**Background**

Small furniture and metal-finishing shops have good painters but nobody who programs robots. They need a six-axis spray-painting robot that is taught by lead-through: the painter takes the gun, leads the arm through one job, and the arm repeats it. It stands on its own pedestal in a ventilated spray booth. We expect to sell 60 a year.

The maker is a mid-sized machine builder with machining, sheet-metal, welding and assembly departments. It has the trade's usual subcontractors for castings, forgings, plastics, rubber, gears and heat treatment, and stockists for drives and pneumatics.

**Goals**

- Carry a 3 kg gun with its fittings.
- Reach 1,900 mm horizontally from the axis about which the arm turns, and sweep 200° about it.
- Move the main axes at 100°/s. Turn the gun at 300°/s in any direction, and at 360°/s about the last axis.
- Repeat a taught path within 3 mm.
- Let a painter lead the gun with no more than 50 N.
- Hold the arm up if power or air fails, also during teaching.

**Constraints**

- Floor space: 800 x 1,000 mm, feet included. The floor may be drilled.
- Mass: 450 kg at most, so that a small pallet truck can place it.
- Booth: explosion zone 2, with solvent vapour, paint mist and static. The control cabinet stands outside.
- Supplies: 400 V, and compressed air at 6 bar through a G1/4 port.
- Tool mounting: ISO 9409-1-40-4-M6.
- Build cost: about 20,000 dollars at this volume. Tooling must pay back within a year's production.

**Design reasoning**

**What the painter's hand has to move**

The gun weighs 3 kg, but the arm behind it weighs far more. With the upper arm 60° forward I estimate 240 N m of weight at the shoulder and 160 N m at the elbow's drive. At 2 m those are loads of about 100 N, so the arm must float. The main gearing must also let go during teaching, and close again without power.

**Two long arms, with the heavy parts at the shoulder**

The upper arm is 1,100 long and the forearm 1,320. The elbow opens to 113°, which puts the wrist √(1,100² + 1,320² − 2 × 1,100 × 1,320 × cos 113°) = 2,022 from the shoulder. The wrist adds 120, which makes 2,142.

The elbow's motor could sit at the elbow. Servo, gearhead, clutch and encoder weigh 11.5 kg and would add 11.5 × 9.81 × 1.1 × sin 60° = 107 N m at the shoulder. The balancer below would then need over 7 bar, and the booth has 6. So the motor stays in the turret and works the forearm through a 280 crank and a rod parallel to the upper arm. The crank leads the forearm by 31°, so the angle between crank and rod stays between 66° and 144° and the linkage never flattens.

The three wrist motors sit low on the upper arm for the same reason. Toothed belts run to double idlers on the elbow axle and on down the forearm.

**Floating on air**

Counterweights at a 400 radius would need 240 / (9.81 × 0.4 × sin 60°) = 71 kg for the shoulder and 41 kg for the crank. That takes a 382 kg robot past 450 kg.

Two Ø80 air cylinders do it instead:
- Shoulder: on the rod side at 5.4 bar, 4,536 mm² × 0.54 = 2.45 kN on a 105 lever, or 257 N m at best.
- Crank: 5,027 mm² × 0.35 = 1.76 kN on a 90 lever, or 158 N m.

I expect about 10 N m to remain on each axis. A normally shut valve on each cylinder traps its air when power fails or the robot is stopped. If air pressure falls during teaching, pressure switches let the clutches fall in.

**Main drives that let go**

A force-sensing handle could steer closed drives, but it adds electronics in the vapour and keeps the main drives live beside the painter. I put an air-released, spring-shut clutch behind each gearhead. Only the last 4:1 or 5:1 stage then follows the hand.

| Axis | Motor and ratio | Rated / peak | Need |
|---|---|---|---|
| Waist | 750 W, 20 × 5 | 215 / 400 N m | 100 J at 100°/s means 66 kg m²; full speed in 0.29 s |
| Shoulder | 1 kW, 25 × 4 | 286 / 500 N m | 240 N m, even with no air |
| Elbow | 1 kW, 20 × 4 | 229 / 300 N m | 160 N m, even with no air, and 200°/s at the crank |

The clutches slip at 135 N m, which protects the gearheads when they close on a braked motor. The last stage at shoulder and elbow is a 30 wide 8M belt on 96 teeth. At 500 N m it pulls 500 / 0.122 = 4.1 kN against a working pull of 4.5 kN. A slipping clutch makes that 540 / 0.122 = 4.4 kN, so its tolerance must be known before release, and the slip set lower or the belt made wider if it can pass 137 N m. A 20 wide belt would carry only 3 kN.

The waist uses module 3 spur gears, 24 to 120 teeth, because a pinion beside the bearing leaves its middle open for the harness. Using one drive layout three times, with stock planetary gearheads, also serves the cost.

**A small wrist**

A 3 kg gun at the bracket's last hole hangs 250 from the roll axis and up to 386 from the pitch axis. That is 3 × 9.81 × 0.25 = 7.4 N m for roll, which is rated at 9, and 11.4 N m for pitch. Each axis has a 400 W servo of 1.27 N m. For pitch, 10:1 and 3:1 make that 38 N m, about 30 after losses, which its drive holds to 25 to spare the belt. A 200 W servo would give only 15 of the 16 summed below. The motors of yaw and roll also turn with the axes before them and need more speed: 5:1 and 3:1 give them 19 N m, about 15 after losses, at twice the speed. These ratios are low enough to drive backward by hand, so the wrist has no clutches. Its motors only offset drag and weight during teaching.

Pitch turns the housing directly. Yaw and roll pass through mitre gears on nested shafts, which keeps the motors off the wrist but couples the three axes.

**Materials for sixty a year**

- **Pedestal:** two folded 4 mm steel shells under a 30 mm plate. A cast-iron box with 12 mm walls weighs 2.05 m² × 0.012 × 7,200 = 177 kg. The shells weigh about 45 kg before their openings. Iron would bring the robot to about 500 kg.
- **Column, head and upper arm:** sand-cast A356, milled at the joints. Patterns are affordable at this volume and dies are not. The upper arm is hollow with 6 mm walls and widens into a fork at the elbow.
- **Forearm:** two folded 3 mm aluminium halves, welded along the roof, with a riveted floor. Casting it at 6 mm would add about 4.7 kg, or 44 N m at the shoulder, and take all the air pressure there is.
- **Rod:** 40 x 25 x 1.5 steel tube, forked to pass the forearm. At the worst angle the elbow's peak gives 300 / (0.28 × sin 144°) = 1.8 kN, and a slipping clutch 3.3 kN. One rail alone would buckle at about 32 kN over 1,100.
- **Main shafts, lever and waist gears:** 42CrMo4. The large belt pulleys and idlers are 7075.
- **Covers:** mostly formed ABS, which needs only one-sided tools. The neck cover has undercut seats, so it is sintered in nylon. Conductive primer and toothed washers drain static.

**End stops**

Two 150 J dampers stop the waist. At the shoulder, crank and elbow the stops are steel pins in polyurethane sleeves, each taking 45 J in 10 mm. What the shoulder's and elbow's must take at 100°/s is still to be worked out before release. The crank's miss their need, which is to stop the whole forearm at the 200°/s asked of it below: there the gun alone brings 0.5 × 3 × (3.49 × (1.32 + 0.386))² = 53 J. Stronger ones aren't in the model yet, and release must wait for them. The forearm's full energy has to be worked out, then a buffer that takes it in the 34 wide gap between the two large pulleys, and the pins, finger and screws that bear its push.

**Leads and hoses through a turning waist**

A 240° sweep needs no slip rings. The harness is clamped in the pedestal and twists over a free length through the waist bearing. Wrist motor cables loop outside in a conduit. Of the built-in leads, only an earth lead passes the elbow. All electrical units are bought for zone 2, and the one relay board lies in a sealed Ex e box.

**Building it and getting back in**

1. Weld the pedestal, mill the waist seat, and fit pneumatics and waist drive.
2. Bolt on the turret, then fit the shoulder drives, shaft, cylinders and belts.
3. Add crank, upper arm, wrist motors and rod.
4. Build the wrist on a bench with its belts and idlers, and slide it into the forearm from below.
5. Hang the forearm in the fork, lay the upper arm's belts and push the elbow axle through. Then pin the rod and fit the arm's covers.

A nose on the rear housing comes off for tensioning the main belts. Before service, both cylinders are bled to zero and their bleed valves padlocked open. First both arms must be led down onto their stops: without air they hang on the very belts that are being tensioned.

**Check against the brief**

| Target | Verdict |
|---|---|
| 3 kg | To be tested: alone, roll needs 7.4 of its 9 N m and pitch 11.4 of its 25, but the wrist's own weight and the coupled axes add to the pitch motor's load. With the neck level and the gun turned 45°, the gun puts 3 × 9.81 × (0.12 + 0.25 × (cos 45° + sin 45°)) = 13.9 N m on it and the wrist about 2 more. That makes 16 of its 25 |
| Reach 1,900 | Met: 2,142 |
| Sweep 200° | Met: 240° |
| Main axes 100°/s | Met by the drives: 3,000 rpm through 100:1 gives 180°/s. If shoulder and elbow add up, the crank needs 200°/s, so it has a 20:1 gearhead like the waist's and a 1 kW servo like the shoulder's: 225°/s, and 286 × 20 / 25 = 229 N m for the 160. Its stops are still too weak for that speed |
| Wrist 300 and 360°/s | Met, even if all three add up while the elbow turns at 100°/s: roll's motor then needs 960 + 100 = 1,060°/s and yaw's 700. A 10:1 gearhead would give them only 600; the 5:1 gives 1,200. Pitch's needs 400 of its 600 |
| Path within 3 mm | Not met as drawn if all play adds up: 0.2 of waist backlash at radius 180 is already 2.4 at full reach, and roll's two mitre pairs add 2 × 0.06 / 15 × 250 = 2. The drive can be set closer, and the mitre gears must be too; then it is to be tested |
| Leading force 50 N | To be tested: leftover weight is under 10 N per axis, but friction and the arm's inertia come on top |
| Holds on failure | To be tested: brakes, clutches and air valves all close unpowered. With no air the brakes must hold 240 / 100 = 2.4 N m at the shoulder's motor and 160 / 80 = 2 at the elbow's; their torque has yet to be specified |
| 800 x 1,000 | Met on the floor: 694 x 856. Above it the turret's tail sweeps a radius of about 640 |
| 450 kg | Met by estimate: 382 kg |
| Zone 2 | Units are rated for it; the whole is to be assessed. Not fit for zone 1 |
| 400 V, air, tool face | Met, but floating needs 5.4 of the 6 bar |
| 20,000 dollars, tooling paid back in a year | Neither is costed. Shared drives, sand castings and formed covers serve it |

These weak spots remain:
- Changing a main belt means taking the arm off.
- With the wrist folded far under, the controller must bar part of the yaw range, or the tool flange brushes the forearm. That limit isn't in the model yet; it is needed before release, for teaching too.
- The feet must be anchored for work at full speed, and for teaching too: a clutch falling in can jerk the shoulder with 135 × 4 = 540 N m. What reaches the painter's hand stays open until it is calculated and shown to be harmless.

design.py (build123d, millimetres) builds the pieces and their assembly, and ends with product, the parts list, where each made piece names the folder of its shop programs. Its other words: bodies: what moves as one, the first standing still; joins: how the copies of a body hold; joints: a tree, each at 0 in the pose drawn; loops: pins that close a linkage; couples: gears, screws, belts and cables; cables: drawn only; order: each copy with the way it comes from, and how far; show: about six seconds of the product at work; yearly: how many are made in a year; spec: the ratings, loads, sizes and flows of such a product; drives: what moves each axis; tools: tool points with their payload. Part 1 of 6:

FILE: design.py
"""MRK 6.2: six-axis lead-through spray-painting robot on its pedestal."""

import math
from collections import defaultdict
from contextlib import contextmanager
from functools import cache

from build123d import *


# ---------------------------------------------------------------- axes and pose
SHOULDER_Z = 1020  # the shoulder crosses the waist axis at this height
ARM_OFFSET = 155  # the arm's middle plane stands beside the waist axis
UPPER = 1100  # shoulder to elbow, and the rod between its pins
FORE = 1320  # elbow to pitch axis
CRANK = 280
CRANK_LEAD = 31  # the crank points this far above the forearm
WRIST_REACH = 120  # pitch axis to roll axis
WRIST_OFFSET = -14  # yaw axis beside the forearm's middle plane
FLANGE_DROP = 72  # yaw axis to the tool face
SWING, LEAN, DROOP, NOD = 6, 21, 41, 33  # waist, upper arm from upright, forearm below level, wrist above the forearm
WAIST_RANGE, LEAN_RANGE, ELBOW_RANGE, WRIST_RANGE, ROLL_RANGE = 120, (-45, 60), (35, 113), 120, 360

# ---------------------------------------------------------------- shop standards
THREAD = {3: 0.5, 4: 0.7, 5: 0.8, 6: 1, 8: 1.25, 10: 1.5, 12: 1.75, 16: 2, 20: 2.5}
CLEAR = {3: 3.4, 4: 4.5, 5: 5.5, 6: 6.6, 8: 9, 10: 11}
CAP_HEAD = {3: 5.5, 4: 7, 5: 8.5, 6: 10, 8: 13, 10: 16}
BUTTON_HEAD = {4: (7.6, 2.2), 5: (9.5, 2.75), 6: (10.5, 3.3)}
HEX_KEY = {3: 2.5, 4: 3, 5: 4, 6: 5, 8: 6, 10: 8}
NUTS = {"ISO4032 M5": (5, 8, 4.7), "ISO4032 M6": (6, 10, 5.2), "ISO4032 M20": (20, 30, 18), "ISO4035 M16": (16, 24, 8), "ISO4035 M20x1.5": (20, 30, 10)}
WASHERS = {6: (6.4, 12, 1.6), 20: (21, 37, 3)}
WIDE_WASHER = (5.3, 15, 1.2)  # DIN 9021, M5
HEAVY_WASHER = (8.4, 21, 4)  # DIN 7349, M8
TOOTHED_WASHERS = {4: (4.3, 8, 0.5), 5: (5.3, 10, 0.6), 6: (6.4, 11, 0.7)}  # DIN 6798 A, pressed flat
CLINCH = {5: (6.4, 8.7, 2), 6: (8.7, 11, 4)}  # self-clinching nuts: hole, body, height
CLINCH_HOLE = CLINCH[5][0]
BEARINGS = {"6000": (10, 26, 8), "6002": (15, 32, 9), "6205": (25, 52, 15), "6802": (15, 24, 5), "6805": (25, 37, 7), "6807": (35, 47, 7), "6905": (25, 42, 9),
            "3805": (25, 37, 10), "61812": (60, 78, 10)}
# drawn cup needle bearing HK1210
NEEDLE_BORE = 12  # shaft diameter, inside the needles
NEEDLE_OD = 16  # outside diameter, once pressed in
NEEDLE_L = 10  # width
NEEDLE_NEEDLE = 1.5  # needle diameter
NEEDLE_N = 22  # needles
NEEDLE_WALL = 0.5  # cup wall
NEEDLE_SINK = 0.2  # it is pressed in below the face
KEYS = {4: (4, 2.5, 1.8), 5: (5, 3, 2.3), 6: (6, 3.5, 2.8), 8: (7, 4, 3.3), 18: (11, 7, 4.4)}  # DIN 6885: height, depth in the shaft, depth in the hub
SLIP = 0.04  # comes off a spigot or pin that is pushed in by hand
WIDE_SLIP = 0.15  # the same, over 100 across
SEAT_GRIP = 0.012  # K7 seat of an outer ring that is pressed in
LEAD = 0.5  # lead-in chamfer
DRAFT = 1.5  # sand castings
SKIN = 3
BELT_5M = dict(pitch=5, sink=0.57, root=1.6, tip=0.5, deep=2.2, thick=1.75, wide=12)  # HTD 5M; root and tip are the groove's radii
BELT_8M = dict(pitch=8, sink=0.69, root=2.6, tip=0.9, deep=3.6, thick=2.6, wide=30)  # HTD 8M
GROOVE_FLANK = 6

# ---------------------------------------------------------------- pedestal
BOX_X, BOX_Y, BOX_WALL, BOX_BEND = 650, 670, 4, 12
BOX_BOTTOM, BOX_SEAM, BOX_TOP = 185, 360, 630
BOX_MID, BOX_H, BOX_FLOOR = (BOX_TOP + BOX_BOTTOM) / 2, BOX_TOP - BOX_BOTTOM, BOX_BOTTOM + BOX_WALL
BOX_WINDOW = (576, 520)  # under the top plate
PLATE, PLATE_T, PLATE_CORNER = 625, 30, 25
DECK = BOX_TOP + PLATE_T
SEAT_SINK, SEAT_RIM = 1, 4  # the seats of the waist bearing and the waist bell are milled this deep into the plate
LIFTING_HOLES = [(x, y) for x in (-245, 245) for y in (-250, 250)]
FRAME_T, FRAME_W, PANEL_T, GASKET_T = 6, 28, 2, 2.5
PANEL_SCREWS = [(y, z) for y in (-316, 316) for z in (-195, 0, 195)]
CHANNEL_W, CHANNEL_H, CHANNEL_L, CHANNEL_T, CHANNEL_X = 170, 50, 820, 6, 262
FOOT_Y, FOOT_BOSS_D, FOOT_BOSS_H, FOOT_BASE, FOOT_TALL = 368, 40, 25, 120, 180
LAG_SPAN, LAG_HOLE, LAG_SEAT, LAG_SEAT_D = 84, 13, 12, 26  # each pad takes two M12 floor anchors
GAUGES, GAUGE_D = [(-284, 550), (-221, 550)], 40
REGULATORS, REGULATOR_NECK = [(-283, 447), (-283, BOX_SEAM)], 30
REGULATOR_W, REGULATOR_L, REGULATOR_OUTLET = 50, 70, (10, -36)
PORT_D, PORT_PITCH, PORT_DEEP, PUSH_IN_L, AIR_HOSE = 13.157, 1.337, 11, 20, 8  # G1/4 to ISO 228
SOCKET_AT, SOCKET_CUT, SOCKET_HOLES = (60, -150), (112, 36), (130, 32)  # heavy-duty insert size 24 B
INLET_AT, INLET_D, EARTH_AT = (-100, -150), 16, (-45, -110)
TANK_AT, TANK_D, TANK_L, TANK_HOLES = (-30, 220), 100, 340, (200, 120)
VALVE_AT, VALVE_HOLES, VALVE_W = (-120, 20), 90, 40
HARNESS_AT, HARNESS_D, HARNESS_LIFT = (0, -80), 35, 27  # the clamp below the waist
CLUTCH_VALVE_AT, PILOT_HOSE = (95, -75), 4
BLEEDER_NECK, BLEEDER_D, BLEEDER_L = 16, 26, 40  # in the rear wall, opposite the gauges
BOARD_AT, BOARD, BOARD_HOLES, BOARD_LIFT, BOARD_T = (45, 70), (130, 80), (120, 70), 10, 1.6
CASE, CASE_WALL, CASE_FLOOR, CASE_LID, CASE_SCREWS, CASE_LUGS = (170, 120, 80), 4, 7, 5, (156, 106), 190  # the board's sealed box
GLANDS, GLAND_PITCH, GLAND_Z, GLAND_D, GLAND_L = 6, 24, 64, 12, 22

# ---------------------------------------------------------------- waist, all under its covers
SLEW_BORE, SLEW_OD, SLEW_H, SLEW_TRACK, SLEW_INNER_PCD, SLEW_OUTER_PCD, SLEW_SCREWS, SLEW_SINK = 160, 295, 35, 227.5, 184, 270, 12, 10.8
RING_T, RING_OD, RING_SPIGOT, RING_BORE = 6, 210, 150, 130
MODULE, WHEEL_TEETH, PINION_TEETH, BACKLASH = 3, 120, 24, 0.2
WAIST_CENTRES = MODULE * (WHEEL_TEETH + PINION_TEETH) / 2
WHEEL_T, WHEEL_LIP, WHEEL_BORE = 30, 8, 245
PINION_HUB_D, PINION_LAND = 42, (31, 1)  # the land bears on the 6205's inner ring, and the keyways run out through it: diameter, height
WHEEL_SEAT = SLEW_OD + WIDE_SLIP  # the bought ring keeps its size
SLEW_Z = DECK - SEAT_SINK + RING_T
COLUMN_Z = SLEW_Z + SLEW_H + WHEEL_LIP
STRIKER_T, STRIKER_W, STRIKER_H, STRIKER_FOOT, STRIKER_LUG = 14, 50, 50, 88, (190, 246)
STRIKER_SCREWS, STRIKER_DOWELS = [(162, -13), (162, 13)], [(161, -32), (161, 32)]
STOP_MARGIN = 2  # degrees from the end of the controller's range to the stop
DAMPER_R, DAMPER_LIFT, DAMPER_D, DAMPER_L, DAMPER_STUD, STOP_BLOCK = 220, 28, 43, 41, 12, (50, 50, 30)  # the waist brings 100 J at full reach and speed
BUFFER_D, BUFFER_H, STOP_PIN_D = 56, 25, 16  # the arm's stops are hardened pins in polyurethane sleeves, which take 45 J in 10 of squeeze
STOP_HOLE, PIN_GRIP = round(STOP_PIN_D - 0.03, 2), 0.02  # reamed under size, for the stop pins and the wrist's pins
COLUMN_FLANGE_D, COLUMN_FLANGE_T, PLINTH_D, PLINTH_H, COLUMN_H = 296, 18, 250, 34, 142
COLUMN_Y, COLUMN_R, COLUMN_WALL, COLUMN_ROOF, COLUMN_SPIGOT = 13, 98, 8, 14, 4
COLUMN_PADS, COLUMN_PAD_W, COLUMN_NOTCH = (-87, 112), 50, (80, 44)
FOOT_SCREWS = [(-33, 32), (33, 32), (-31, 84), (31, 84)]
FOOT_DOWELS, FOOT_WAY, FOOT_WAY_D, BUSH_D = [(-33, 58), (33, 58)], (0, 84), 28, 32
HARNESS_BEND, HARNESS_VEER = 36, 22  # where the harness leaves the head's foot: the radius of its middle, and the angle by which its rear branch turns from the buffer
FOOT_W, FOOT_H, FOOT_STOCK = 96, 38, 4
COLUMN_EARTH = (-24, -45)

# ---------------------------------------------------------------- disc and neck covers
DISC_D, DISC_GAP, DISC_EDGE, DISC_FLAT, DISC_FALL = 560, 4, 35, 172, 8
DISC_TOP = COLUMN_Z + PLINTH_H + SKIN
SCOOP_Y, SCOOP_DEEP, SCOOP_SLOPE, SCOOP_HOLLOW, SCOOP_EDGE = -136, 22, 35, 40, 12  # the step under the upper arm
DISC_SCREWS = {-1: [(-88, -58), (88, -58)], 1: [(-104, 34), (104, 34)]}
SEAM = 1.5  # gap between the halves of a cover
CONDUIT_X, CONDUIT_D, GROMMET_D, GROMMET_HOLE = 144, 34, 50, 40
NECK_R, NECK_FLARE, NECK_LEDGE, NECK_SCREW_X, NECK_SCREW_Z, NECK_GAP = 118, 18, 856, 14, 802, 1.5
NECK_SEAM_Z, NECK_SEAM_DEEP = 778, 1  # the seam above the flare is a groove

# ---------------------------------------------------------------- drives of axes 1 to 3
BELL_D, BELL_NOSE_D, BELL_PCD, BELL_FLOAT, BELL_ROOM, BELL_SLOT = 126, 62, 100, 12.5, 78, 28  # the bolts' holes let the bell float 2 each way
CLUTCH_L, ENCODER_START, BELL_FLOOR, BELL_DEEP = 68, 69, 109, 111  # from the gearhead's face
BELLS = {"waist": (42, 124), "shoulder": (18, 148), "crank": (84, 132)}  # nose, and from the mounting face back to the gearhead
BELL_BOLTS = {"waist": (65, 140, 220, 295), "shoulder": (9, 99, 189, 279), "crank": (65, 155, 245, 335)}  # from the slot; they stand clear of the wheel and the belts
DRAW_SCREW_Z = -16  # a screw through the head's rim draws each belt's bell outward, to 2 kN a strand
DRIVE_HOLE = 70  # the bell floats in it, to set backlash or belt tension
DRIVE_SHAFT_START, DRIVE_END, PULLEY_L, END_GAP = 41, 30, 35, 1  # the shaft ends short of its washer, which so always clamps the hub
DRIVE_D, DRIVE_KEY, CLUTCH_KEY_Z, PULLEY_KEY_Z, KEY_PAIR = 25, (8, 25), 55, 16, (0, 180)  # the torque reverses: two square-ended keys in each hub
CLUTCH_PCD, CLUTCH_SPIGOT, CLUTCH_HUB, CLUTCH_PACK, CLUTCH_SLIP = 114, 3, 40, (96, 22, 50), 135  # the pack's diameter, start and end; N m at which it slips
CLUTCH_PORT_R, CLUTCH_PORT_ANGLE = 70, 18
ENCODER_D, ENCODER_CLAMP, ENCODER_GLAND, ENCODER_PIN = 72, (42, 8), (16, 56, 93), (-31, 0)  # clamp ring: diameter, width; gland: diameter, reach, height
END_WASHER_D, END_WASHER_T = 30, 5
# servo frames 80 and 60 to IEC practice: square, pilot, bolt circle, screw, shaft, shaft length
SERVO_80, SERVO_60 = (80, 70, 90, 6, 19, 35), (60, 50, 70, 5, 14, 30)
SERVOS = {750: (SERVO_80, 165), 1000: (SERVO_80, 190), 400: (SERVO_60, 145)}
# planetary gearheads: body, length, pilot, bolt circle, shaft, shaft length, key
GEARHEAD_80, GEARHEAD_60 = (80, 115, 80, 100, 20, 40, 6), (60, 75, 40, 52, 14, 35, 5)
GEARHEAD_FLANGE, GEARHEAD_FLANGE_T = 90, 10
BIG_TEETH, SMALL_TEETH, BIG_W = 96, 24, 32
DRIVE_CENTRES = 175.5  # for a belt 880 long
CRANK_DRIVE_ANGLE, SHOULDER_DRIVE_ANGLE = 117, 162

# ---------------------------------------------------------------- turret: x to the rear, y up, z toward the arm, from the shoulder axis
TIP, TIP_R, BELLY_R, SADDLE, SADDLE_R = (520, 305), 100, 152, (22, 274), 60
DRIVE_LOBE_R = 82  # behind the upper arm
HOUSING_NEAR, HOUSING_SEAM, HOUSING_FAR, HOUSING_EDGE = 59, -145, -181, 12
HOUSING_HOLE, HOUSING_SLOTS = 166, [(140, -131), (104, -15)]  # slots: width, end
NOSE_SEAMS, NOSE_PULL = (80, 215), 150  # between these angles the shell comes off, with the arm in place, for the belts
DRIVE_COVER_R, DRIVE_COVER_WALL, DRIVE_END_T, DRIVE_FLANGE_R, DRIVE_FLANGE_T = 66, 2, 3, 72, 5  # inside; on the far side
EAR_AT, EAR_R, COVER_POST_AT, COVER_POST_L, VENT, VENT_PITCH, VENTS = (168, 50), 9, 214, 215, (70, 4), 10, 7
LID_WAY = 104  # the servos' leads pass between the bells
WEB_Z, WEB_T, RIM_HALF, RIM_GAP, RIM_T, DRIVE_PAD_Z, DRIVE_PAD_D = -61, 12, 42, 7, 8, -70, 130
DRIVE_PAD_NEAR, FOOT_BLEND = -55, 10
RIB_GAP, RIB_TOP, ROOT_R = 40, -122, 4  # two ribs tie the bearing boss to the foot, and the harness climbs between them
WEB_WINDOWS, CLAMPING_HOLES = [((240, 145), 110), ((400, 238), 90)], [(115, -20), (-100, -70), (130, 150), (480, 270)]
LEAD_CLIPS = {"Cylinder lead clip": (18, (160, -25), 36), "Drive lead clip": (8, (0, 105), 215)}  # bundle, place and way: they hold the leads to the web, clear of the lever and its cylinder
P_CLIP_W, P_CLIP_T, P_CLIP_TAB = 15, 2, 10  # DIN 3016: width, thickness with its rubber, and from the bundle to the screw
BOSS_D, BOSS_NEAR, BOSS_FAR = 136, -53, -130
TOP_STANDOFF, LOW_STANDOFF, STANDOFF_L, STANDOFF_BOSS, POST_D = (62, 200), (190, -22), 75, 26, 34
LIMITER, LIMITER_HOLE = (6.4, 8), 8.5  # steel sleeves take the pull of the housing's screws off the plastic
ANCHOR, ANCHOR_D, ANCHOR_BOSS_D = (552, 335), 16, 44  # the pin of an ISO 15552 rear eye MP4, bore 80
ANCHOR_GROOVE, ANCHOR_CLIP_T = (15.2, 1.1), 1  # DIN 471
TAPER_BORE, TAPER_OD, TAPER_T, TAPER_CONE, TAPER_CUP, NILOS_T = 60, 110, 23.75, 22, 19, 0.5  # 30212
SHAFT_D, SHAFT_FLANGE_D, SHAFT_FLANGE_T, SHAFT_PCD, SHAFT_SCREWS, SHAFT_SINK = 60, 120, 14, 96, 8, 12
SHAFT_SHOULDER, SHAFT_END, SPACER_L, LOCKNUT_T = 86, -168, 42, 11
LOCK_WASHER_T, LOCK_TAB = 1.5, (8, 2.5)  # MB12: its tab's width and depth
CRANK_PULLEY_Z, SHOULDER_PULLEY_Z, LEVER_Z, LEVER_T = 16, -50, -133.5, 20
LEVER_R, LEVER_ANGLE, LEVER_TAIL, LEVER_TAIL_ANGLE, CRANK_LEVER_R, CRANK_LEVER_ANGLE = 105, 48, 76, 88, 90, -18  # with the payload the arm floats at 5.4 bar, the forearm at 3.5
LEVER_BUFFERS, LIGHTENING = [(96, -49), (84, 205)], (160, 6, 50)  # radius and angle; circle, count and size
LEVER_PIN_D, LEVER_PIN_SINK, EYE_BALL_W = 20, 8, 25
CYLINDER_BORE, CYLINDER_STROKE, CYLINDER_SQUARE, CYLINDER_CAP, CYLINDER_EYE, CYLINDER_EYE_W, CYLINDER_ROD = 80, 200, 94, 43, 36, 50, 25  # ISO 15552
CYLINDER_BODY = 128 + CYLINDER_STROKE
ROD_END_L, PISTON_ROD_OUT = 77, 66
CYLINDER_SHUT = CYLINDER_EYE + CYLINDER_BODY + PISTON_ROD_OUT + 10 + ROD_END_L  # pin to pin
CRANK_CYLINDER_Z, SHOULDER_CYLINDER_Z = CRANK_PULLEY_Z - 3 - EYE_BALL_W / 2, LEVER_Z + 3 + EYE_BALL_W / 2

# ---------------------------------------------------------------- crank and rod
CRANK_Z, CRANK_T, CRANK_HUB_D, CRANK_SPIGOT, CRANK_PCD, CRANK_SCREWS = 68, 20, 160, 122, 142, 6
CRANK_EYE_R, CRANK_TIP_R, CRANK_WAIST = 82, 23, (-100, 78, 42)  # its straight flanks meet the elbow's buffers; behind the upper arm
DROOP_RANGE = (-35, 70)  # the forearm below level, as the crank sets it
CRANK_STOP_ANGLE, CRANK_STOP_Z, CRANK_STOP_T, CRANK_STOP_R = 170, -9, 20, 100  # a finger between the large pulleys, and the circle of the buffers that meet it
FINGER_TIP, FINGER_ROOT, FINGER_HALF, FINGER_BLEND, STOP_STANDOFFS = 80, 112, 12, 30, [(160, 20), (176, -75)]
CRANK_PIN_D, CRANK_PIN_BODY, CRANK_PIN_SPIGOT, CRANK_PIN_SINK, ROD_BALL_W = 16, 40, 26, 10, 21
RAIL_W, RAIL_T, RAIL_WALL, RAIL_CORNER, RAIL_GAP = 40, 25, 1.5, 3, 144
ROD_FOOT, ROD_KNEE, ROD_EYE, RUNGS = (45, 100), 626, 44, (640, 436)
LONG_RUNG_W = 25  # flush with the rails' backs, so that the folding forearm clears it with the buffer squeezed
RAIL_Z = (RAIL_GAP + RAIL_T) / 2
SPLAY = math.degrees(math.atan((RAIL_Z - RAIL_T / 2 - 0.5) / (ROD_KNEE - ROD_FOOT[1])))
ROD_PIN_D, BRACKET_W, BRACKET_BASE, BRACKET_R, BRACKET_NECK, BRACKET_FOOT_T, BRACKET_SCREWS = 15, 140, 76, 22, 26, 8, (56, 80)
PIN_TUBE, BRACKET_BORE, BRACKET_RELIEF = (20, 2), 21, (26, 2)

# ---------------------------------------------------------------- upper arm: y toward the elbow, z from its middle plane
ARM_OUTLINE = [(-18, 5, 178), (212, -88, 55), (0, UPPER, 75), (-275, 375, -200)]
ARM_HALF, FORK_HALF, ARM_CREASES, ARM_CREASE_TILT, ARM_WALL, ARM_EDGE, ARM_DRAFT = 60, 93, (552, 760), 6, 6, 4, 1
MOUTH_LOW, MOUTH_ANGLE = 800, 65  # the forearm clears both ends of the fork's mouth with the buffers squeezed
HUB_BOSS_D, HUB_BOSS_Z, HUB_HOLE, ACCESS_D = 144, -34, 60, 124
HUB_BLEND, HUB_WEB_T, HUB_WEBS = 8, 5, [(25, 122), (115, 230), (205, 230), (295, 230)]  # angle and reach of the webs that tie the hub to both cheeks and the rim
COVER_TILT = 7.5  # the cover, the motors and the side hatch lie along the arm's rear edge
HATCH_AT, HATCH, HATCH_T, HATCH_LAND = (83, 447), (210, 120), 3, 16
REAR_HATCH_AT, REAR_HATCH = 1020, (264, 68)  # along the rear face, from the elbow's crown
BUMPER_AT, BUMPER_D, BUMPER_L, BUMPER_STUD = 695, 40, 50, 12  # on the front face, where the forearm lies when it is folded for transport
CRANK_BUFFERS = [(133, 97.5), (133, 232.5)]  # radius, angle
ARM_EARTH, ARM_EARTH_BOSS = (-55, 58), (16, 8)  # under the shoulder cover
MOTORS = {"yaw": ((39, 148), 0), "pitch": ((147, 137), 30.5), "roll": ((162, -31), 66)}  # place, depth of the cup
WRIST_GEARHEADS = {"yaw": 5, "pitch": 10, "roll": 5}  # the motors of yaw and roll also turn with the axes before them
ARM_CLAMPING = [HATCH_AT, *[at for at, _ in MOTORS.values()]]  # holes in the far cheek, by which the casting is screwed down for milling
PAD_Z, PAD, CUP_D, CUP_BORE, CUP_FLOOR, CUP_FLANGE, CUP_W, CUP_T, CUP_SCREWS, CUP_TRAVEL = 66, (104, 146), 88, 82, 4, 140, 92, 8, (40, 108), 8
COVER_FOOT = [(-52, 277), (-97, -10), (-20, -168), (246, -168), (246, 277)]
COVER_TOWER = [(-26, 234), (-80, -15), (16, -139), (230, -139), (230, 234)]
COVER_FOOT_H, COVER_H, COVER_R, COVER_CREASE, COVER_FACET, COVER_BEVEL, COVER_DRAFT, COVER_GAP, COVER_BLEND = 38, 360, 18, 56, 30, 16, 3, 0.6, 20
COVER_SCREWS, COVER_POCKET, COVER_POST = [(-32, 259), (222, 256), (222, -150), (-6, -152), (234, 30)], 8, 20
POCKET_ANGLES = (125, 45, -45, -115, 0)  # the way each screw's pocket opens
FITTING_AT, FITTING_SQUARE, FITTING_HOLES, FITTING_RISE, FITTING_WAY = (108, 145), 80, 64, 32, 36

# ---------------------------------------------------------------- elbow and forearm: -x toward the wrist
AXLE_D, AXLE_HALF, CAP_D, CAP_T, CAP_SPIGOT, CHEEK_BOSS_Z = 25, 87, 58, 4, 30, 81
AXLE_GAP = 0.8  # the axle ends short of each cap, so that the caps always clamp the inner rings and spacers
CAP_SINK, SPACER_D, PIN_CAP_D, PIN_CAP_T = 3, 30, 26, 4
ELBOW_BEARING_Z = 54.5
IDLER_TEETH, WRIST_TEETH, MOTOR_TEETH, RING_W, FLANGE_T, SHIM_T = 60, 48, 20, 13, 1, 2
FLANGES = {IDLER_TEETH: (88, 99), WRIST_TEETH: (69, 80)}  # bore and outside of the steel flange on a pulley's open side
FLANGE_GRIP = 0.1  # a seat on which a flange is pressed is turned so much over its H8 bore
IDLERS = {"yaw": (32.5, 1, 29), "pitch": (2, 1, 29), "roll": (-18.5, -1, 43)}  # z of the face at the large ring, the way the idler runs from it, and its width
MOTOR_PULLEY_START, MOTOR_PULLEY_L, MOTOR_PULLEY_MID = 7.5, 27, 18.5
FORE_HALF, FORE_WALL, FORE_BEND, FORE_BOTTOM = 67, 3, 4, -70
FORE_TOP_ELBOW, FORE_TOP_WRIST, ROOF_END, FORE_HEEL_R, FORE_HEEL = (-90, 100), (-FORE, 66), -1210, 62, -60
FORE_SLOPE = math.degrees(math.atan2(FORE_TOP_ELBOW[1] - FORE_TOP_WRIST[1], FORE_TOP_ELBOW[0] - FORE_TOP_WRIST[0]))
FORE_INSIDE = FORE_HALF - FORE_WALL
FLOOR_SPAN, FLOOR_T, FLOOR_LEG, RIVET_Y, RIVET_HOLE = (-1208, -227), 2, 22, -56, 4.1
FLOOR_NOTCH = (92, 50)  # lets the tool flange swing through the whole pitch range
RIVET_PITCH = 66
RIVETS = [-1195, *(-1172 + RIVET_PITCH * k for k in range(14)), -262, -240]
GUARD_RIVETS, GUARD_L, GUARD_T, GUARD_H, GUARD_LIP = RIVETS[9:11], 90, 2, 25, 16
STAYS, STAY_D = [(-151, 14), (-1256, 0)], 12
STAY_FLANGE, STAY_LOCK = (36, 10), (0, -12)  # a second screw, off the axis, keeps the tensioners' stay from turning; on the far side
FORE_EARTHS = [(-112, 30), (-1180, 0)]  # in the far wall
TENSION_ARM, TENSION_ARM_T, TENSION_ANGLE, TENSIONER_TEETH = 45, 10, 135, 24  # from flat to upright it takes up 6 of belt
TENSION_BOSS, TENSION_TAIL, TENSION_SCREW, TENSION_SLIT = 24, 22, 14, 3
GRIP_X, GRIP_SPAN, GRIP_Y, GRIP_H, GRIP_SEAT, GRIP_POST, GRIP_BORE = -1125, 162, -5, 50, 30, 40, 11
DISC_SCREW_R, DISC_SCREW_ANGLE, WRIST_DISC_D, WRIST_DISC_T, WRIST_DISC_SPIGOT, WRIST_SLOT, DISC_SINK = 47, 32, 110, 8, 40, 24, 5
JACK_PCD = 76  # two tapped holes push the disc off its bearing
HUB_SPIGOT, HUB_FLANGE_T, HUB_BEARING_Z = 52, 5, 63  # inside the fork
HOSE_D, HOSE_LIFT, HOSE_CLIPS, CLIP_SCREWS = 38, 36, (-1100, -450), 64
HOSE_START, HOSE_LOOP = -1190, [(-347, 152), (-245, 192), (-160, 198), (-72, 183)]

# ---------------------------------------------------------------- wrist
BEVEL_MODULE, BIG_MITRE, SMALL_MITRE, MITRE_BACKLASH = 1.5, 30, 20, 0.06  # of a pair; a shim, faced to suit, sets each mesh
# mitre gears, from the apex: teeth, face width, bore, hub, hub's end, land against the bearing or washer, keys' place
MITRES = {"yaw": (BIG_MITRE, 8, 25, 35, 40, 28.4, 34), "roll": (SMALL_MITRE, 7, 12, 22, 24, 20, 18.5)}
MITRE_KEY, MITRE_GRIP = (4, 12), 0.02  # the torque reverses: each gear has a P6 bore, and is pressed on over two keys
MITRE_PIN, MITRE_PIN_Z, MITRE_PIN_R = (3, 8), 32.5, 9.3  # between the keys of a yaw gear; it only keeps the shaft from being drawn out
THRUST_WASHER, GRINDING_RELIEF = (12.1, 24, 1.45), (0.2, 1.5)  # the washers are chosen to suit; the relief's depth and width
DRUM_R, DRUM_FACE, DRUM_H, DRUM_NEAR, DRUM_FAR, DRUM_ROOM, DRUM_FLOOR = 42, 38, 64, 16, -46, 50, -39
DRUM_PCD, DRUM_SCREW_ANGLES, DRUM_SEAT = 61, (60, 120, 240, 300), 48
DRUM_SPOT, DRUM_EARTH_Z, DRUM_NIPPLE_Z = 0.6, 2, -34  # a flat at its back takes the earth lug and a grease nipple
INPUT_D, INPUT_BEARING_Z, INPUT_PULLEY_Z, INPUT_END = 15, 39, 46, 71.8
SLEEVE_D, SLEEVE_FLANGE, SLEEVE_FLANGE_T, SLEEVE_SCREWS, SLEEVE_BEARINGS = 46, 58, 6, 45, (41, 73)
TUBE_D, TUBE_BORE, TUBE_START, TUBE_HEAD, TUBE_HEAD_D, TUBE_END, TUBE_SPIGOT = 25, 14, 26.5, 82, 53, 93.5, 35
BALL_PCD, BALL_SCREW_ANGLE, BALL_SCREW_GRIP = 45, 20, 42
SPINDLE_D, SPINDLE_START = NEEDLE_BORE, 12
BALL_R, BALL_BOSS_D, BALL_BOSS_END, BALL_ROOM, BALL_FLAT, BALL_BEARING_Z, NIPPLE_FLAT = 40, 50, 61, 34, 30, 46, 39
ROLL_END, ROLL_DOWEL, TOOL_HUB, ROLL_NOSE_Z = 60, 8.5, 27.4, -26  # the roll shaft crosses the ball, and its gear stands between two bearings
ROLL_SLOT = (4 + SLIP / 2, 5)  # width and length of the tool flange's radial slot: the bore centres the flange, and the dowel only clocks it
BALL_CLIP = dict(groove=39, thick=1.5, lug=5.5, back=3.6, gap=7, hole=2.5)  # DIN 472 J37: its lugs leave 28 free
TOOL_D, TOOL_T, TOOL_PCD, TOOL_RECESS, TOOL_SINK = 50, 10, 40, 25, 4  # ISO 9409-1-40-4-M6
GUN_T, GUN_W, GUN_PAD, GUN_BEND_R = 6, 30, 56, 10
GUN_LEGS = [(38, 0), (78, 22), (160, 4)]  # length and fall of each straight
GUN_HOLES, GUN_HOLE_D = [(1, 18), (1, 39), (1, 60), (2, 90), (2, 115), (2, 140)], 10.5

# ================================================================ modelling helpers
UP, DOWN = (Align.CENTER, Align.CENTER, Align.MIN), (Align.CENTER, Align.CENTER, Align.MAX)
FLIP = Rot(180, 0, 0)


def polar(radius, angle):
    return radius * math.cos(math.radians(angle)), radius * math.sin(math.radians(angle))


def turned(point, angle):
    return polar(math.hypot(*point), math.degrees(math.atan2(point[1], point[0])) + angle)


def tan(angle):
    return math.tan(math.radians(angle))


def circle_of(pcd, count, start=0):
    return [polar(pcd / 2, start + 360 * k / count) for k in range(count)]


def corners(x, y, at=(0, 0)):
    return [(at[0] + i * x / 2, at[1] + j * y / 2) for i in (-1, 1) for j in (-1, 1)]


def above(points, z):
    """Places at height z from which holes and screws go down."""
    return [Pos(x, y, z) for x, y in points]


def below(points, z):
    """Places at height z from which holes and screws go up."""
    return [Pos(x, y, z) * FLIP for x, y in points]


def tangents(circles):
    """The straights of a band laid anticlockwise round circles (x, y, r); a negative r is a hollow bend."""
    runs = []
    for (x, y, r), (u, v, s) in zip(circles, circles[1:] + circles[:1]):
        way = math.atan2(v - y, u - x) - math.acos((r - s) / math.hypot(u - x, v - y))
        runs.append((Vector(x + r * math.cos(way), y + r * math.sin(way)), Vector(u + s * math.cos(way), v + s * math.sin(way)), way))
    return runs


def wrap(circles, grow=0, z=0):
    """The face inside that band, grown all round."""
    circles = [(x, y, r + grow) for x, y, r in circles]
    runs, edges = tangents(circles), []
    for (x, y, r), (_, start, before), (end, onward, after) in zip(circles, runs[-1:] + runs, runs):
        middle = before + ((after - before) % math.tau if r > 0 else -((before - after) % math.tau)) / 2
        edges += [Edge.make_three_point_arc(start, (x + r * math.cos(middle), y + r * math.sin(middle)), end), Edge.make_line(end, onward)]
    return Pos(0, 0, z) * Face(Wire(edges))


def rounded(points, radius):
    """The face inside an anticlockwise polygon, with round corners."""
    return wrap([(x, y, radius) for x, y in inset(points, radius)]) if radius else Face(Wire.make_polygon(points))


def corners_round(x, y, centred=False):
    """A rectangle's corners, anticlockwise; it stands on y = 0 unless it is centred."""
    low = -y / 2 * centred
    return [(-x / 2, low), (x / 2, low), (x / 2, low + y), (-x / 2, low + y)]


def inset(points, by):
    """An anticlockwise polygon with every side moved inward."""
    moved = []
    for a, b, c in zip(points[-1:] + points, points, points[1:] + points[:1]):
        m, n = [Vector(p[1] - q[1], q[0] - p[0]).normalized() for p, q in ((a, b), (b, c))]
        moved.append(tuple(Vector(b) + (m + n) * by / (1 + m.dot(n)))[:2])
    return moved


def profile(start, outside, inside=(), lead=LEAD):
    """Half section of a turned piece about z. Outside and inside are steps (diameter, up to z); sharp edges get a lead-in."""
    def side(steps):
        return [p for (d, to), z in zip(steps, [start] + [s[1] for s in steps]) for p in (Vector(d / 2, 0, z), Vector(d / 2, 0, to))]
    points, broken = side(outside) + side(list(inside) or [(0, outside[-1][1])])[::-1], []
    for a, b, c in zip(points[-1:] + points, points, points[1:] + points[:1]):
        if lead and b.X > 0 and (b - a).cross(c - b).Y < 0 and min((b - a).length, (c - b).length) >= 2.8 * lead:
            broken += [b + (a - b).normalized() * lead, b + (c - b).normalized() * lead]
        else:
            broken.append(b)
    return Face(Wire.make_polygon(broken))


def cutter(*points):
    """A round cutter from its half outline (r, z), which starts and ends on the axis."""
    return Solid.revolve(Face(Wire.make_polygon([(r, 0, z) for r, z in points])), 360, Axis.Z)


def tapped(places, size, depth):
    """Blind tapped holes, drilled two pitches deeper."""
    core, end = round(size - THREAD[size] + 0.01, 1) / 2, depth + 2 * THREAD[size]
    tool = cutter((0, 0), (size / 2, 0), (size / 2, -depth), (core, -depth), (core, -end), (0, -end - core * tan(20)))
    return [at * tool for at in places]


def bored(places, diameter, depth, lead=0):
    """Plain holes, with a lead-in where something is fitted."""
    mouth = [(diameter / 2 + lead, 0), (diameter / 2, -lead)] if lead else [(diameter / 2, 0)]
    tool = cutter((0, 0), *mouth, (diameter / 2, -depth), (0, -depth))
    return [at * tool for at in places]


def sunk(places, size, depth):
    """Clearance holes countersunk for ISO 10642."""
    head, hole = 1.12 * size, CLEAR[size] / 2
    tool = cutter((0, 0), (head, 0), (hole, hole - head), (hole, -depth), (0, -depth))
    return [at * tool for at in places]


def stud(at, diameter, start, end, draft=2 * DRAFT):
    """A cast boss or cored hole along z; it has its diameter at the end, and widens toward the start."""
    return Pos(*at) * cutter((0, start), (diameter / 2 + abs(end - start) * tan(draft), start), (diameter / 2, end), (0, end))


def tapered(face, height, draft):
    """Rises from a level face, narrowing by the draft; a negative draft widens it."""
    if draft > 0:
        return Solid.extrude_taper(face, (0, 0, height), draft)
    wide = Pos(0, 0, height) * Face(face.outer_wire().offset_2d(-height * tan(draft)))
    return tapered(wide, height, -draft).mirror(Plane.XY.offset(face.center().Z + height)).solid()


def both_ways(face, half, draft):
    """A casting's body, drawn from its parting face to both sides."""
    upper = tapered(face, half, draft)
    return upper.fuse(upper.mirror(Plane.XY.offset(face.center().Z)))


def oval(length, width, z=0):
    """A slot-shaped face along y."""
    return wrap([(0, (width - length) / 2, width / 2), (0, (length - width) / 2, width / 2)], z=z)


def keyseat(diameter, width, length, z):
    """A DIN 6885 keyseat on the +x side of a shaft, centred at z."""
    return Solid.extrude(Plane((diameter / 2 - KEYS[width][1], 0, z), (0, 1, 0), (1, 0, 0)) * oval(length, width), (width, 0, 0))


def keyway(diameter, width, start, end):
    """The DIN 6885 keyway of a hub, on its +x side."""
    return Solid.make_box(diameter / 2 + KEYS[width][2], width, end - start, Plane((0, -width / 2, start)))


def paired(*cuts):
    """The same cuts on both sides of a shaft or hub."""
    return [Rot(0, 0, turn) * tool for tool in cuts for turn in KEY_PAIR]


def pulley_d(teeth, belt):
    return round(teeth * belt["pitch"] / math.pi - 2 * belt["sink"], 2)


def groove_form(teeth, belt):
    """One side of an HTD groove on +x, from its bottom outward: the root arc's centre, the flank's two ends, the tip arc's centre, and that arc's end on the rim."""
    rim, along, across = pulley_d(teeth, belt) / 2, Vector(polar(1, GROOVE_FLANK)), Vector(polar(1, GROOVE_FLANK + 90))
    root = Vector(rim - belt["deep"] + belt["root"], 0)
    beside = root + across * (belt["root"] + belt["tip"])
    tip = beside + along * (math.sqrt((rim - belt["tip"]) ** 2 - beside.dot(across) ** 2) - beside.dot(along))
    return root, root + across * belt["root"], tip - across * belt["tip"], tip, tip.normalized() * rim


def grooves(teeth, belt, start, end):
    """The grooves of an HTD pulley: a round root, leaning flanks and round tips."""
    root, low, high, tip, rim = groove_form(teeth, belt)
    crest, beyond = tip + ((high + rim) / 2 - tip).normalized() * belt["tip"], rim + Vector(1, 0)
    side = [Edge.make_line(low, high), Edge.make_three_point_arc(high, crest, rim), Edge.make_line(rim, beyond)]
    ends = [Edge.make_three_point_arc(low, root - Vector(belt["root"], 0), (low.X, -low.Y)), Edge.make_line(beyond, (beyond.X, -beyond.Y))]
    groove = Solid.extrude(Pos(0, 0, start) * Face(Wire(side + ends + [edge.mirror(Plane.XZ) for edge in side])), (0, 0, end - start))
    return [Rot(0, 0, 360 * (k + 0.5) / teeth) * groove for k in range(teeth)]


def half_tooth(teeth, module, radius, backlash):
    """Half the angle that an involute tooth of 20 degrees takes up at this radius."""
    pitch = module * teeth / 2
    lean = math.acos(min(1, pitch * math.cos(math.radians(20)) / radius))
    return math.degrees(math.pi / 2 / teeth - backlash / 2 / pitch + tan(20) - math.radians(20) - math.tan(lean) + lean)


def gear_face(teeth, z):
    """Spur teeth of the waist, with a tooth on +x."""
    pitch, edges = MODULE * teeth / 2, []
    root, tip = pitch - 1.25 * MODULE, pitch + MODULE
    base = max(root, pitch * math.cos(math.radians(20)))

    def at(k, side, radius):
        return Vector(*polar(radius, 360 * k / teeth + side * half_tooth(teeth, MODULE, radius, BACKLASH / 2)), z)
    for k in range(teeth):
        for side in (-1, 1):
            edges.append(Edge.make_three_point_arc(at(k, side, base), at(k, side, (2 * base + tip) / 3), at(k, side, tip)))
            if base > root:
                edges.append(Edge.make_line(at(k, side, root), at(k, side, base)))
        edges += [Edge.make_three_point_arc(at(k, -1, tip), at(k, 0, tip), at(k, 1, tip)), Edge.make_line(at(k, 1, root), at(k + 1, -1, root))]
    return Face(Wire(edges))


def cut(*tools):
    """Takes lists of cutters out of the part that is being built."""
    add([tool for group in tools for tool in (group if isinstance(group, list) else [group])], mode=Mode.SUBTRACT)


# ================================================================ pedestal
FRONT_WALL = Pos(0, -BOX_Y / 2, 0) * Rot(90, 0, 0)
REAR_WALL = Pos(0, BOX_Y / 2, 0) * Rot(-90, 0, 0)
BLEEDERS = [REAR_WALL * Pos(x, -z) for x, z in GAUGES]
FLOOR_TAPS = {4: corners(*SOCKET_HOLES, SOCKET_AT)}
TANK_SCREWS, VALVE_SCREWS = corners(*TANK_HOLES, TANK_AT), [(VALVE_AT[0] + side * VALVE_HOLES / 2, VALVE_AT[1]) for side in (-1, 1)]
VALVE_SCREWS += [(CLUTCH_VALVE_AT[0], CLUTCH_VALVE_AT[1] + side * VALVE_HOLES / 2) for side in (-1, 1)]
CASE_FEET = [(BOARD_AT[0] + side * CASE_LUGS / 2, BOARD_AT[1]) for side in (-1, 1)]
FLOOR_NUTS = [*TANK_SCREWS, *VALVE_SCREWS, *CASE_FEET, EARTH_AT, HARNESS_AT]
WAIST_STOPS = [Rot(0, 0, 180 + side * (WAIST_RANGE + STOP_MARGIN)) * Location(Plane((DAMPER_R, side * (STRIKER_W / 2 + DAMPER_L + STOP_BLOCK[2] / 2), DECK), (side, 0, 0), (0, -side, 0))) for side in (-1, 1)]
BELL_HOLES = {axis: [polar(BELL_PCD / 2, angle) for angle in angles] for axis, angles in BELL_BOLTS.items()}
WAIST_DRIVE_SCREWS = [(WAIST_CENTRES - x, y) for x, y in BELL_HOLES["waist"]]


def pedestal_shell(keep):
    with BuildPart() as shell:
        with BuildSketch(Plane.YZ):
            with Locations((0, BOX_MID)):
                RectangleRounded(BOX_Y, BOX_H, BOX_BEND + BOX_WALL)
                RectangleRounded(BOX_Y - 2 * BOX_WALL, BOX_H - 2 * BOX_WALL, BOX_BEND, mode=Mode.SUBTRACT)
        extrude(amount=BOX_X / 2, both=True)
        cut(bored([FRONT_WALL * Pos(*p) for p in GAUGES], GAUGE_D + 0.5, BOX_WALL), bored([FRONT_WALL * Pos(*p) for p in REGULATORS], REGULATOR_NECK + 0.5, BOX_WALL))
        cut(bored(BLEEDERS, BLEEDER_NECK + 0.5, BOX_WALL))
        split(bisect_by=Plane.XY.offset(BOX_SEAM), keep=keep)
    return shell.part


@cache
def make_upper_shell():
    with BuildPart() as shell:
        add(pedestal_shell(Keep.TOP))
        with BuildSketch(Plane.XY.offset(BOX_TOP)):
            RectangleRounded(*BOX_WINDOW, 40)
        extrude(amount=-BOX_WALL, mode=Mode.SUBTRACT)
    return shell.part


@cache
def make_lower_shell():
    with BuildPart() as shell:
        add(pedestal_shell(Keep.BOTTOM))
        with BuildSketch(Plane.XY.offset(BOX_FLOOR)):
            with Locations(SOCKET_AT):
                RectangleRounded(*SOCKET_CUT, 4)
            with Locations(INLET_AT):
                Circle(INLET_D / 2 + 0.25)
        extrude(amount=-BOX_WALL, mode=Mode.SUBTRACT)
        cut(*[bored(above(points, BOX_FLOOR), size, BOX_WALL) for size, points in FLOOR_TAPS.items()], bored(above(FLOOR_NUTS, BOX_FLOOR), CLINCH[6][0], BOX_WALL))
    return shell.part


@cache
def make_panel_frame():  # behind the side panel
    with BuildPart() as frame:
        with BuildSketch():
            RectangleRounded(BOX_Y - 2 * BOX_WALL, BOX_H - 2 * BOX_WALL, BOX_BEND + 1)
            RectangleRounded(BOX_Y - 2 * BOX_WALL - 2 * FRAME_W, BOX_H - 2 * BOX_WALL - 2 * FRAME_W, BOX_BEND, mode=Mode.SUBTRACT)
        extrude(amount=FRAME_T)
        cut(bored(above(PANEL_SCREWS, FRAME_T), 6, FRAME_T))
    return frame.part


def panel(thickness, window):
    with BuildPart() as sheet:
        with BuildSketch():
            RectangleRounded(BOX_Y, BOX_H, BOX_BEND + BOX_WALL)
            if window:
                RectangleRounded(BOX_Y - 2 * BOX_WALL - 2 * FRAME_W, BOX_H - 2 * BOX_WALL - 2 * FRAME_W, BOX_BEND, mode=Mode.SUBTRACT)
            with Locations(*PANEL_SCREWS):
                Circle((WASHERS[6][1] + 0.5 if window else CLEAR[6]) / 2, mode=Mode.SUBTRACT)
        extrude(amount=thickness)
    return sheet.part


@cache
def make_side_panel():
    return panel(PANEL_T, window=False)


@cache
def make_panel_gasket():  # keeps paint mist out; washers in its holes stop the squeeze at 36%
    return panel(GASKET_T, window=True)


@cache
def make_top_plate():
    with BuildPart() as plate:
        with BuildSketch():
            RectangleRounded(PLATE, PLATE, PLATE_CORNER)
        extrude(amount=PLATE_T)
        cut(bored(above([(0, 0)], PLATE_T), RING_OD + 2 * SEAT_RIM, SEAT_SINK), bored(below([(WAIST_CENTRES, 0)], 0), BELL_D + 2 * SEAT_RIM, SEAT_SINK))
        cut(bored(above([(0, 0)], PLATE_T - SEAT_SINK), RING_SPIGOT, PLATE_T, LEAD), bored(above([(WAIST_CENTRES, 0)], PLATE_T), DRIVE_HOLE, PLATE_T),
            bored(above(circle_of(SLEW_INNER_PCD, SLEW_SCREWS), PLATE_T), CLEAR[10], PLATE_T), bored(above(WAIST_DRIVE_SCREWS, PLATE_T), BELL_FLOAT, PLATE_T),
            tapped(above(LIFTING_HOLES, PLATE_T), 12, 20))
    return plate.part


@cache
def make_stop_block():  # carries a waist damper, under the disc cover
    with BuildPart() as block:
        Box(*STOP_BLOCK, align=(Align.CENTER, Align.MIN, Align.CENTER))
        cut(tapped(above([(0, DAMPER_LIFT)], STOP_BLOCK[2] / 2), 8, DAMPER_STUD + 4))
    return block.part


@cache
def make_foot_channel():
    with BuildPart() as channel:
        with BuildSketch(Plane.XZ):
            RectangleRounded(CHANNEL_W, 4 * CHANNEL_H, 8 + CHANNEL_T, align=(Align.CENTER, Align.MAX))
            with Locations((0, -CHANNEL_T)):
                RectangleRounded(CHANNEL_W - 2 * CHANNEL_T, 4 * CHANNEL_H, 8, align=(Align.CENTER, Align.MAX), mode=Mode.SUBTRACT)
            Rectangle(CHANNEL_W, 2 * CHANNEL_H, mode=Mode.INTERSECT)
        extrude(amount=CHANNEL_L / 2, both=True)
        cut(bored(above([(0, -FOOT_Y), (0, FOOT_Y)], 0), 22, CHANNEL_T))
    return channel.part


@cache
def make_foot_boss():
    with BuildPart() as boss:
        revolve(profile(0, [(FOOT_BOSS_D, FOOT_BOSS_H)]), Axis.Z)
        cut(bored(above([(0, 0)], FOOT_BOSS_H), 20, FOOT_BOSS_H))
    return boss.part


# ================================================================ waist
SLEW_OUTER_HOLES = circle_of(SLEW_OUTER_PCD, SLEW_SCREWS, 15)

@cache
def make_centring_ring():  # centres the bearing on the plate and guards the harness
    with BuildPart() as ring:
        revolve(profile(-8, [(RING_SPIGOT - WIDE_SLIP, 0), (RING_OD, RING_T), (SLEW_BORE - WIDE_SLIP, RING_T + 6)], [(RING_BORE, RING_T + 6)], lead=1), Axis.Z)
        cut(bored(above(circle_of(SLEW_INNER_PCD, SLEW_SCREWS), RING_T), CLEAR[10], RING_T))
    return ring.part


@cache
def make_waist_wheel():
    with BuildPart() as wheel:
        extrude(gear_face(WHEEL_TEETH, 0), WHEEL_T, dir=(0, 0, 1))
        cut(bored(below([(0, 0)], 0), WHEEL_SEAT, WHEEL_T - WHEEL_LIP, 1), bored(above([(0, 0)], WHEEL_T), WHEEL_BORE, WHEEL_T, LEAD))
        cut(bored(above(SLEW_OUTER_HOLES, WHEEL_T), CLEAR[10], WHEEL_LIP), tapped(below([(-x, y) for x, y in STRIKER_SCREWS], 0), 8, 19),
            bored(below([(-x, y) for x, y in STRIKER_DOWELS], 0), 10 - PIN_GRIP, WHEEL_T, LEAD))
    return wheel.part


@cache
def make_waist_pinion():
    with BuildPart() as pinion:
        revolve(profile(0, [PINION_LAND, (PINION_HUB_D, PULLEY_L - WHEEL_T + 1)], lead=0), Axis.Z)
        extrude(gear_face(PINION_TEETH, PULLEY_L - WHEEL_T + 1), WHEEL_T - 1, dir=(0, 0, 1))
        cut(bored(below([(0, 0)], 0), DRIVE_D, PULLEY_L, LEAD), bored(above([(0, 0)], PULLEY_L), END_WASHER_D + 4, PULLEY_L - DRIVE_END))
        cut(paired(keyway(DRIVE_D, DRIVE_KEY[0], 0, PULLEY_L)))
    return pinion.part


def striker_face():
    heel, (root, tip) = SLEW_OD / 2 + 2, STRIKER_LUG
    side = [(heel, STRIKER_FOOT / 2), (root - 16, STRIKER_FOOT / 2), (root - 3, STRIKER_W / 2), (tip, STRIKER_W / 2)]
    with BuildSketch() as plan:
        Polygon(*[(x, -y) for x, y in side], *side[::-1], align=None)
        fillet(plan.vertices().group_by(Axis.X)[2], 12)
        fillet(plan.vertices().group_by(Axis.X)[0] + plan.vertices().group_by(Axis.X)[1] + plan.vertices().group_by(Axis.X)[-1], 3)
    return plan.sketch.face()


@cache
def make_striker():  # its foot is dowelled under the wheel, and its lug meets the waist dampers
    with BuildPart() as striker:
        extrude(Pos(0, 0, STRIKER_T) * striker_face(), STRIKER_H, dir=(0, 0, -1))
        Box(2 * STRIKER_LUG[0], 2 * STRIKER_FOOT, STRIKER_H, align=DOWN, mode=Mode.SUBTRACT)
        cut(sunk(above(STRIKER_SCREWS, STRIKER_T), 8, STRIKER_T), bored(below(STRIKER_DOWELS, 0), 10, STRIKER_T, LEAD))
    return striker.part


def column_pads():
    """Two flats on the column, for the neck cover's screws."""
    with BuildPart() as pads:
        with BuildSketch(Plane.XY.offset(PLINTH_H)):
            with Locations((0, sum(COLUMN_PADS) / 2)):
                RectangleRounded(COLUMN_PAD_W, COLUMN_PADS[1] - COLUMN_PADS[0], 4)
        extrude(amount=NECK_SCREW_Z + 12 - COLUMN_Z - PLINTH_H, taper=DRAFT)
    return pads.part


def column_room(low):
    """The core: the room inside the plinth and the column, down to z = low."""
    inner, roof = COLUMN_R - COLUMN_WALL, COLUMN_H - COLUMN_ROOF
    with BuildPart() as room:
        add([stud((0, 0), PLINTH_D - 38, low, PLINTH_H - 12, 8), stud((0, COLUMN_Y), 2 * inner - 2 * (roof - PLINTH_H) * tan(DRAFT), 0, roof, DRAFT)])
        fillet([edge for edge in room.edges().filter_by(GeomType.CIRCLE) if edge.center().Z > roof - 1 or edge.center().Z > 0 and edge.radius > inner + 5], 2)
    return room.part


def column_skin(stock=0):
    """The pattern, with stock on the faces that are milled."""
    top, low = COLUMN_H + stock, -COLUMN_SPIGOT - stock
    with BuildPart() as column:
        add(stud((0, 0), COLUMN_FLANGE_D, low, COLUMN_FLANGE_T, DRAFT))
        add(stud((0, 0), PLINTH_D, COLUMN_FLANGE_T, PLINTH_H, 10))
        fillet(column.edges().filter_by(GeomType.CIRCLE).group_by(Axis.Z)[1].sort_by(SortBy.RADIUS)[0], 2)
        add(stud((0, COLUMN_Y), 2 * COLUMN_R - 2 * (top - PLINTH_H) * tan(DRAFT), PLINTH_H, top, DRAFT))
        add(column_pads())
    return column.part


def column_notch():
    """The way out for the wrist motors' cables."""
    start, width = COLUMN_NOTCH
    return wrap([(start + width / 2, 0, width / 2), (COLUMN_FLANGE_D / 2 + 5, 0, width / 2)])


NECK_TAPS = [Pos(x, y, NECK_SCREW_Z - COLUMN_Z) * Rot(turn, 0, 0) for y, turn in zip(COLUMN_PADS, (90, -90)) for x in (-NECK_SCREW_X, NECK_SCREW_X)]


@cache
def make_column():  # inside the neck cover
    with BuildPart() as column:
        add(column_skin())
        cut(column_room(-COLUMN_SPIGOT - 1))
        revolve(profile(-COLUMN_SPIGOT, [(COLUMN_FLANGE_D + 10, 0)], [(WHEEL_BORE - WIDE_SLIP, 0)], lead=0), Axis.Z, mode=Mode.SUBTRACT)
        extrude(Pos(0, 0, -COLUMN_SPIGOT) * column_notch(), PLINTH_H + COLUMN_SPIGOT + 1, dir=(0, 0, 1), mode=Mode.SUBTRACT)
        cut(bored(below(SLEW_OUTER_HOLES, 0), 10, COLUMN_FLANGE_T), bored(above(FOOT_SCREWS, COLUMN_H), CLEAR[10], COLUMN_ROOF), bored(above(FOOT_DOWELS, COLUMN_H), 8, COLUMN_ROOF, LEAD),
            bored(above([FOOT_WAY], COLUMN_H), BUSH_D, COLUMN_ROOF + 2), tapped(above(DISC_SCREWS[-1] + DISC_SCREWS[1], PLINTH_H), 4, 9), bored(NECK_TAPS, 5, 16))
        cut(bored(above([COLUMN_EARTH], COLUMN_H), 6, COLUMN_ROOF))
    return column.part


def disc_body(wall=0, skirt=0):
    """Outside of the disc cover, or with a wall the room inside it."""
    rim, low, edge = DISC_D / 2, DECK + DISC_GAP, DISC_EDGE - wall
    shoulder = DISC_TOP - wall - (rim - DISC_FLAT) * tan(DISC_FALL)
    with BuildPart() as disc:
        with BuildSketch(Plane.XZ) as half:
            Polygon((0, low - skirt), (rim - wall + skirt * tan(3), low - skirt), (rim - wall - (shoulder - low) * tan(3), shoulder), (DISC_FLAT, DISC_TOP - wall), (0, DISC_TOP - wall), align=None)
            fillet(half.vertices().sort_by(Axis.X)[-2], edge)
            fillet([v for v in half.vertices() if abs(v.X - DISC_FLAT) < 0.1], 60)
        revolve(axis=Axis.Z)
        crease, shelf = Vector(SCOOP_Y + wall * tan(SCOOP_SLOPE / 2), DISC_TOP - wall), DISC_TOP - wall - SCOOP_DEEP
        with BuildSketch(Plane.YZ) as scoop:
            Polygon((-DISC_D, shelf), (crease.X - SCOOP_DEEP / tan(SCOOP_SLOPE), shelf), crease + Vector(polar(20, SCOOP_SLOPE)), (-DISC_D, DISC_TOP + 20), align=None)
            fillet(scoop.vertices().group_by(Axis.Y)[0].sort_by(Axis.X)[-1], SCOOP_HOLLOW + wall)
        extrude(amount=DISC_D, both=True, mode=Mode.SUBTRACT)
        fillet(disc.edges(Select.NEW), SCOOP_EDGE - wall)
    return disc.part


def disc_cover(side):
    with BuildPart() as cover:
        add(disc_body())
        cut(disc_body(SKIN, 1))
        with BuildSketch(Plane.XY.offset(DISC_TOP + 1)):
            with Locations((0, COLUMN_Y)):
                Circle(COLUMN_R + 1.5)
            with Locations((0, sum(COLUMN_PADS) / 2)):
                RectangleRounded(COLUMN_PAD_W + 3, COLUMN_PADS[1] - COLUMN_PADS[0] + 3, 5)
            with Locations((CONDUIT_X, 0)):
                Circle(GROMMET_HOLE / 2)
            with Locations(*DISC_SCREWS[side]):
                Circle(CLEAR[4] / 2)
        extrude(amount=-10, mode=Mode.SUBTRACT)
        split(bisect_by=Plane((0, side * SEAM / 2, 0), z_dir=(0, side, 0)))
    return cover.part


@cache
def make_near_disc_cover():
    return disc_cover(-1)


@cache
def make_far_disc_cover():
    return disc_cover(1)


def neck_cover(side):
    top, (near, far), column = SHOULDER_Z - 60, COLUMN_PADS, Pos(0, 0, COLUMN_Z)
    front = (Align.CENTER, Align.MAX, Align.MIN)
    with BuildPart() as room:
        with Locations((0, 0, DISC_TOP)):
            Cylinder(NECK_R - SKIN, top - DISC_TOP, align=UP)
        with Locations((0, near, DISC_TOP), (0, SKIN + NECK_GAP - HOUSING_NEAR, NECK_LEDGE - SKIN)):
            Box(3 * NECK_R, 80, 300, align=front, mode=Mode.SUBTRACT)
        with Locations((0, near + 4, NECK_SCREW_Z - 9), (0, far + 6, NECK_SCREW_Z - 9)):  # seats for the screws
            Box(COLUMN_PAD_W - 6, 10, 18, align=front, mode=Mode.SUBTRACT)
    with BuildPart() as cover:
        with BuildSketch(Plane.XZ):
            with BuildLine():
                Polyline((NECK_R, DISC_TOP + NECK_FLARE + 1.5), (NECK_R, top), (0, top), (0, DISC_TOP), (NECK_R + NECK_FLARE, DISC_TOP), (NECK_R + NECK_FLARE, DISC_TOP + 1.5))
                RadiusArc((NECK_R + NECK_FLARE, DISC_TOP + 1.5), (NECK_R, DISC_TOP + NECK_FLARE + 1.5), NECK_FLARE + 2)
            make_face()
        revolve(axis=Axis.Z)
        with Locations((0, near - SKIN, DISC_TOP), (0, NECK_GAP - HOUSING_NEAR, NECK_LEDGE)):  # a flat and a ledge let the arm and the crank swing past
            Box(3 * NECK_R, 80, 300, align=front, mode=Mode.SUBTRACT)
        revolve(profile(NECK_SEAM_Z, [(3 * NECK_R, NECK_SEAM_Z + SEAM)], [(2 * (NECK_R - NECK_SEAM_DEEP), NECK_SEAM_Z + SEAM)], lead=0), Axis.Z, mode=Mode.SUBTRACT)
        with Locations((0, near - SKIN + NECK_SEAM_DEEP, NECK_SEAM_Z)):
            Box(3 * NECK_R, SKIN, SEAM, align=front, mode=Mode.SUBTRACT)
        cut(room.part, column * column_pads(), TURRET * Solid.extrude(wrap(HOUSING, NECK_GAP, -200), (0, 0, 400)), bored(above([(CONDUIT_X, 0)], DISC_TOP + 25), GROMMET_D + 1, 25))
        mouths = [column * at * Pos(0, 0, 8) for at in NECK_TAPS]
        cut(bored(mouths, CLEAR[5], 14), bored(mouths, 11, 8 - SKIN))
        split(bisect_by=Plane((side * SEAM / 2, 0, 0), z_dir=(side, 0, 0)))
    return cover.part


@cache
def make_front_neck_cover():
    return neck_cover(-1)


@cache
def make_rear_neck_cover():
    return neck_cover(1)


# ================================================================ drives of axes 1 to 3
CLUTCH_SCREWS = circle_of(CLUTCH_PCD, 4, 45)
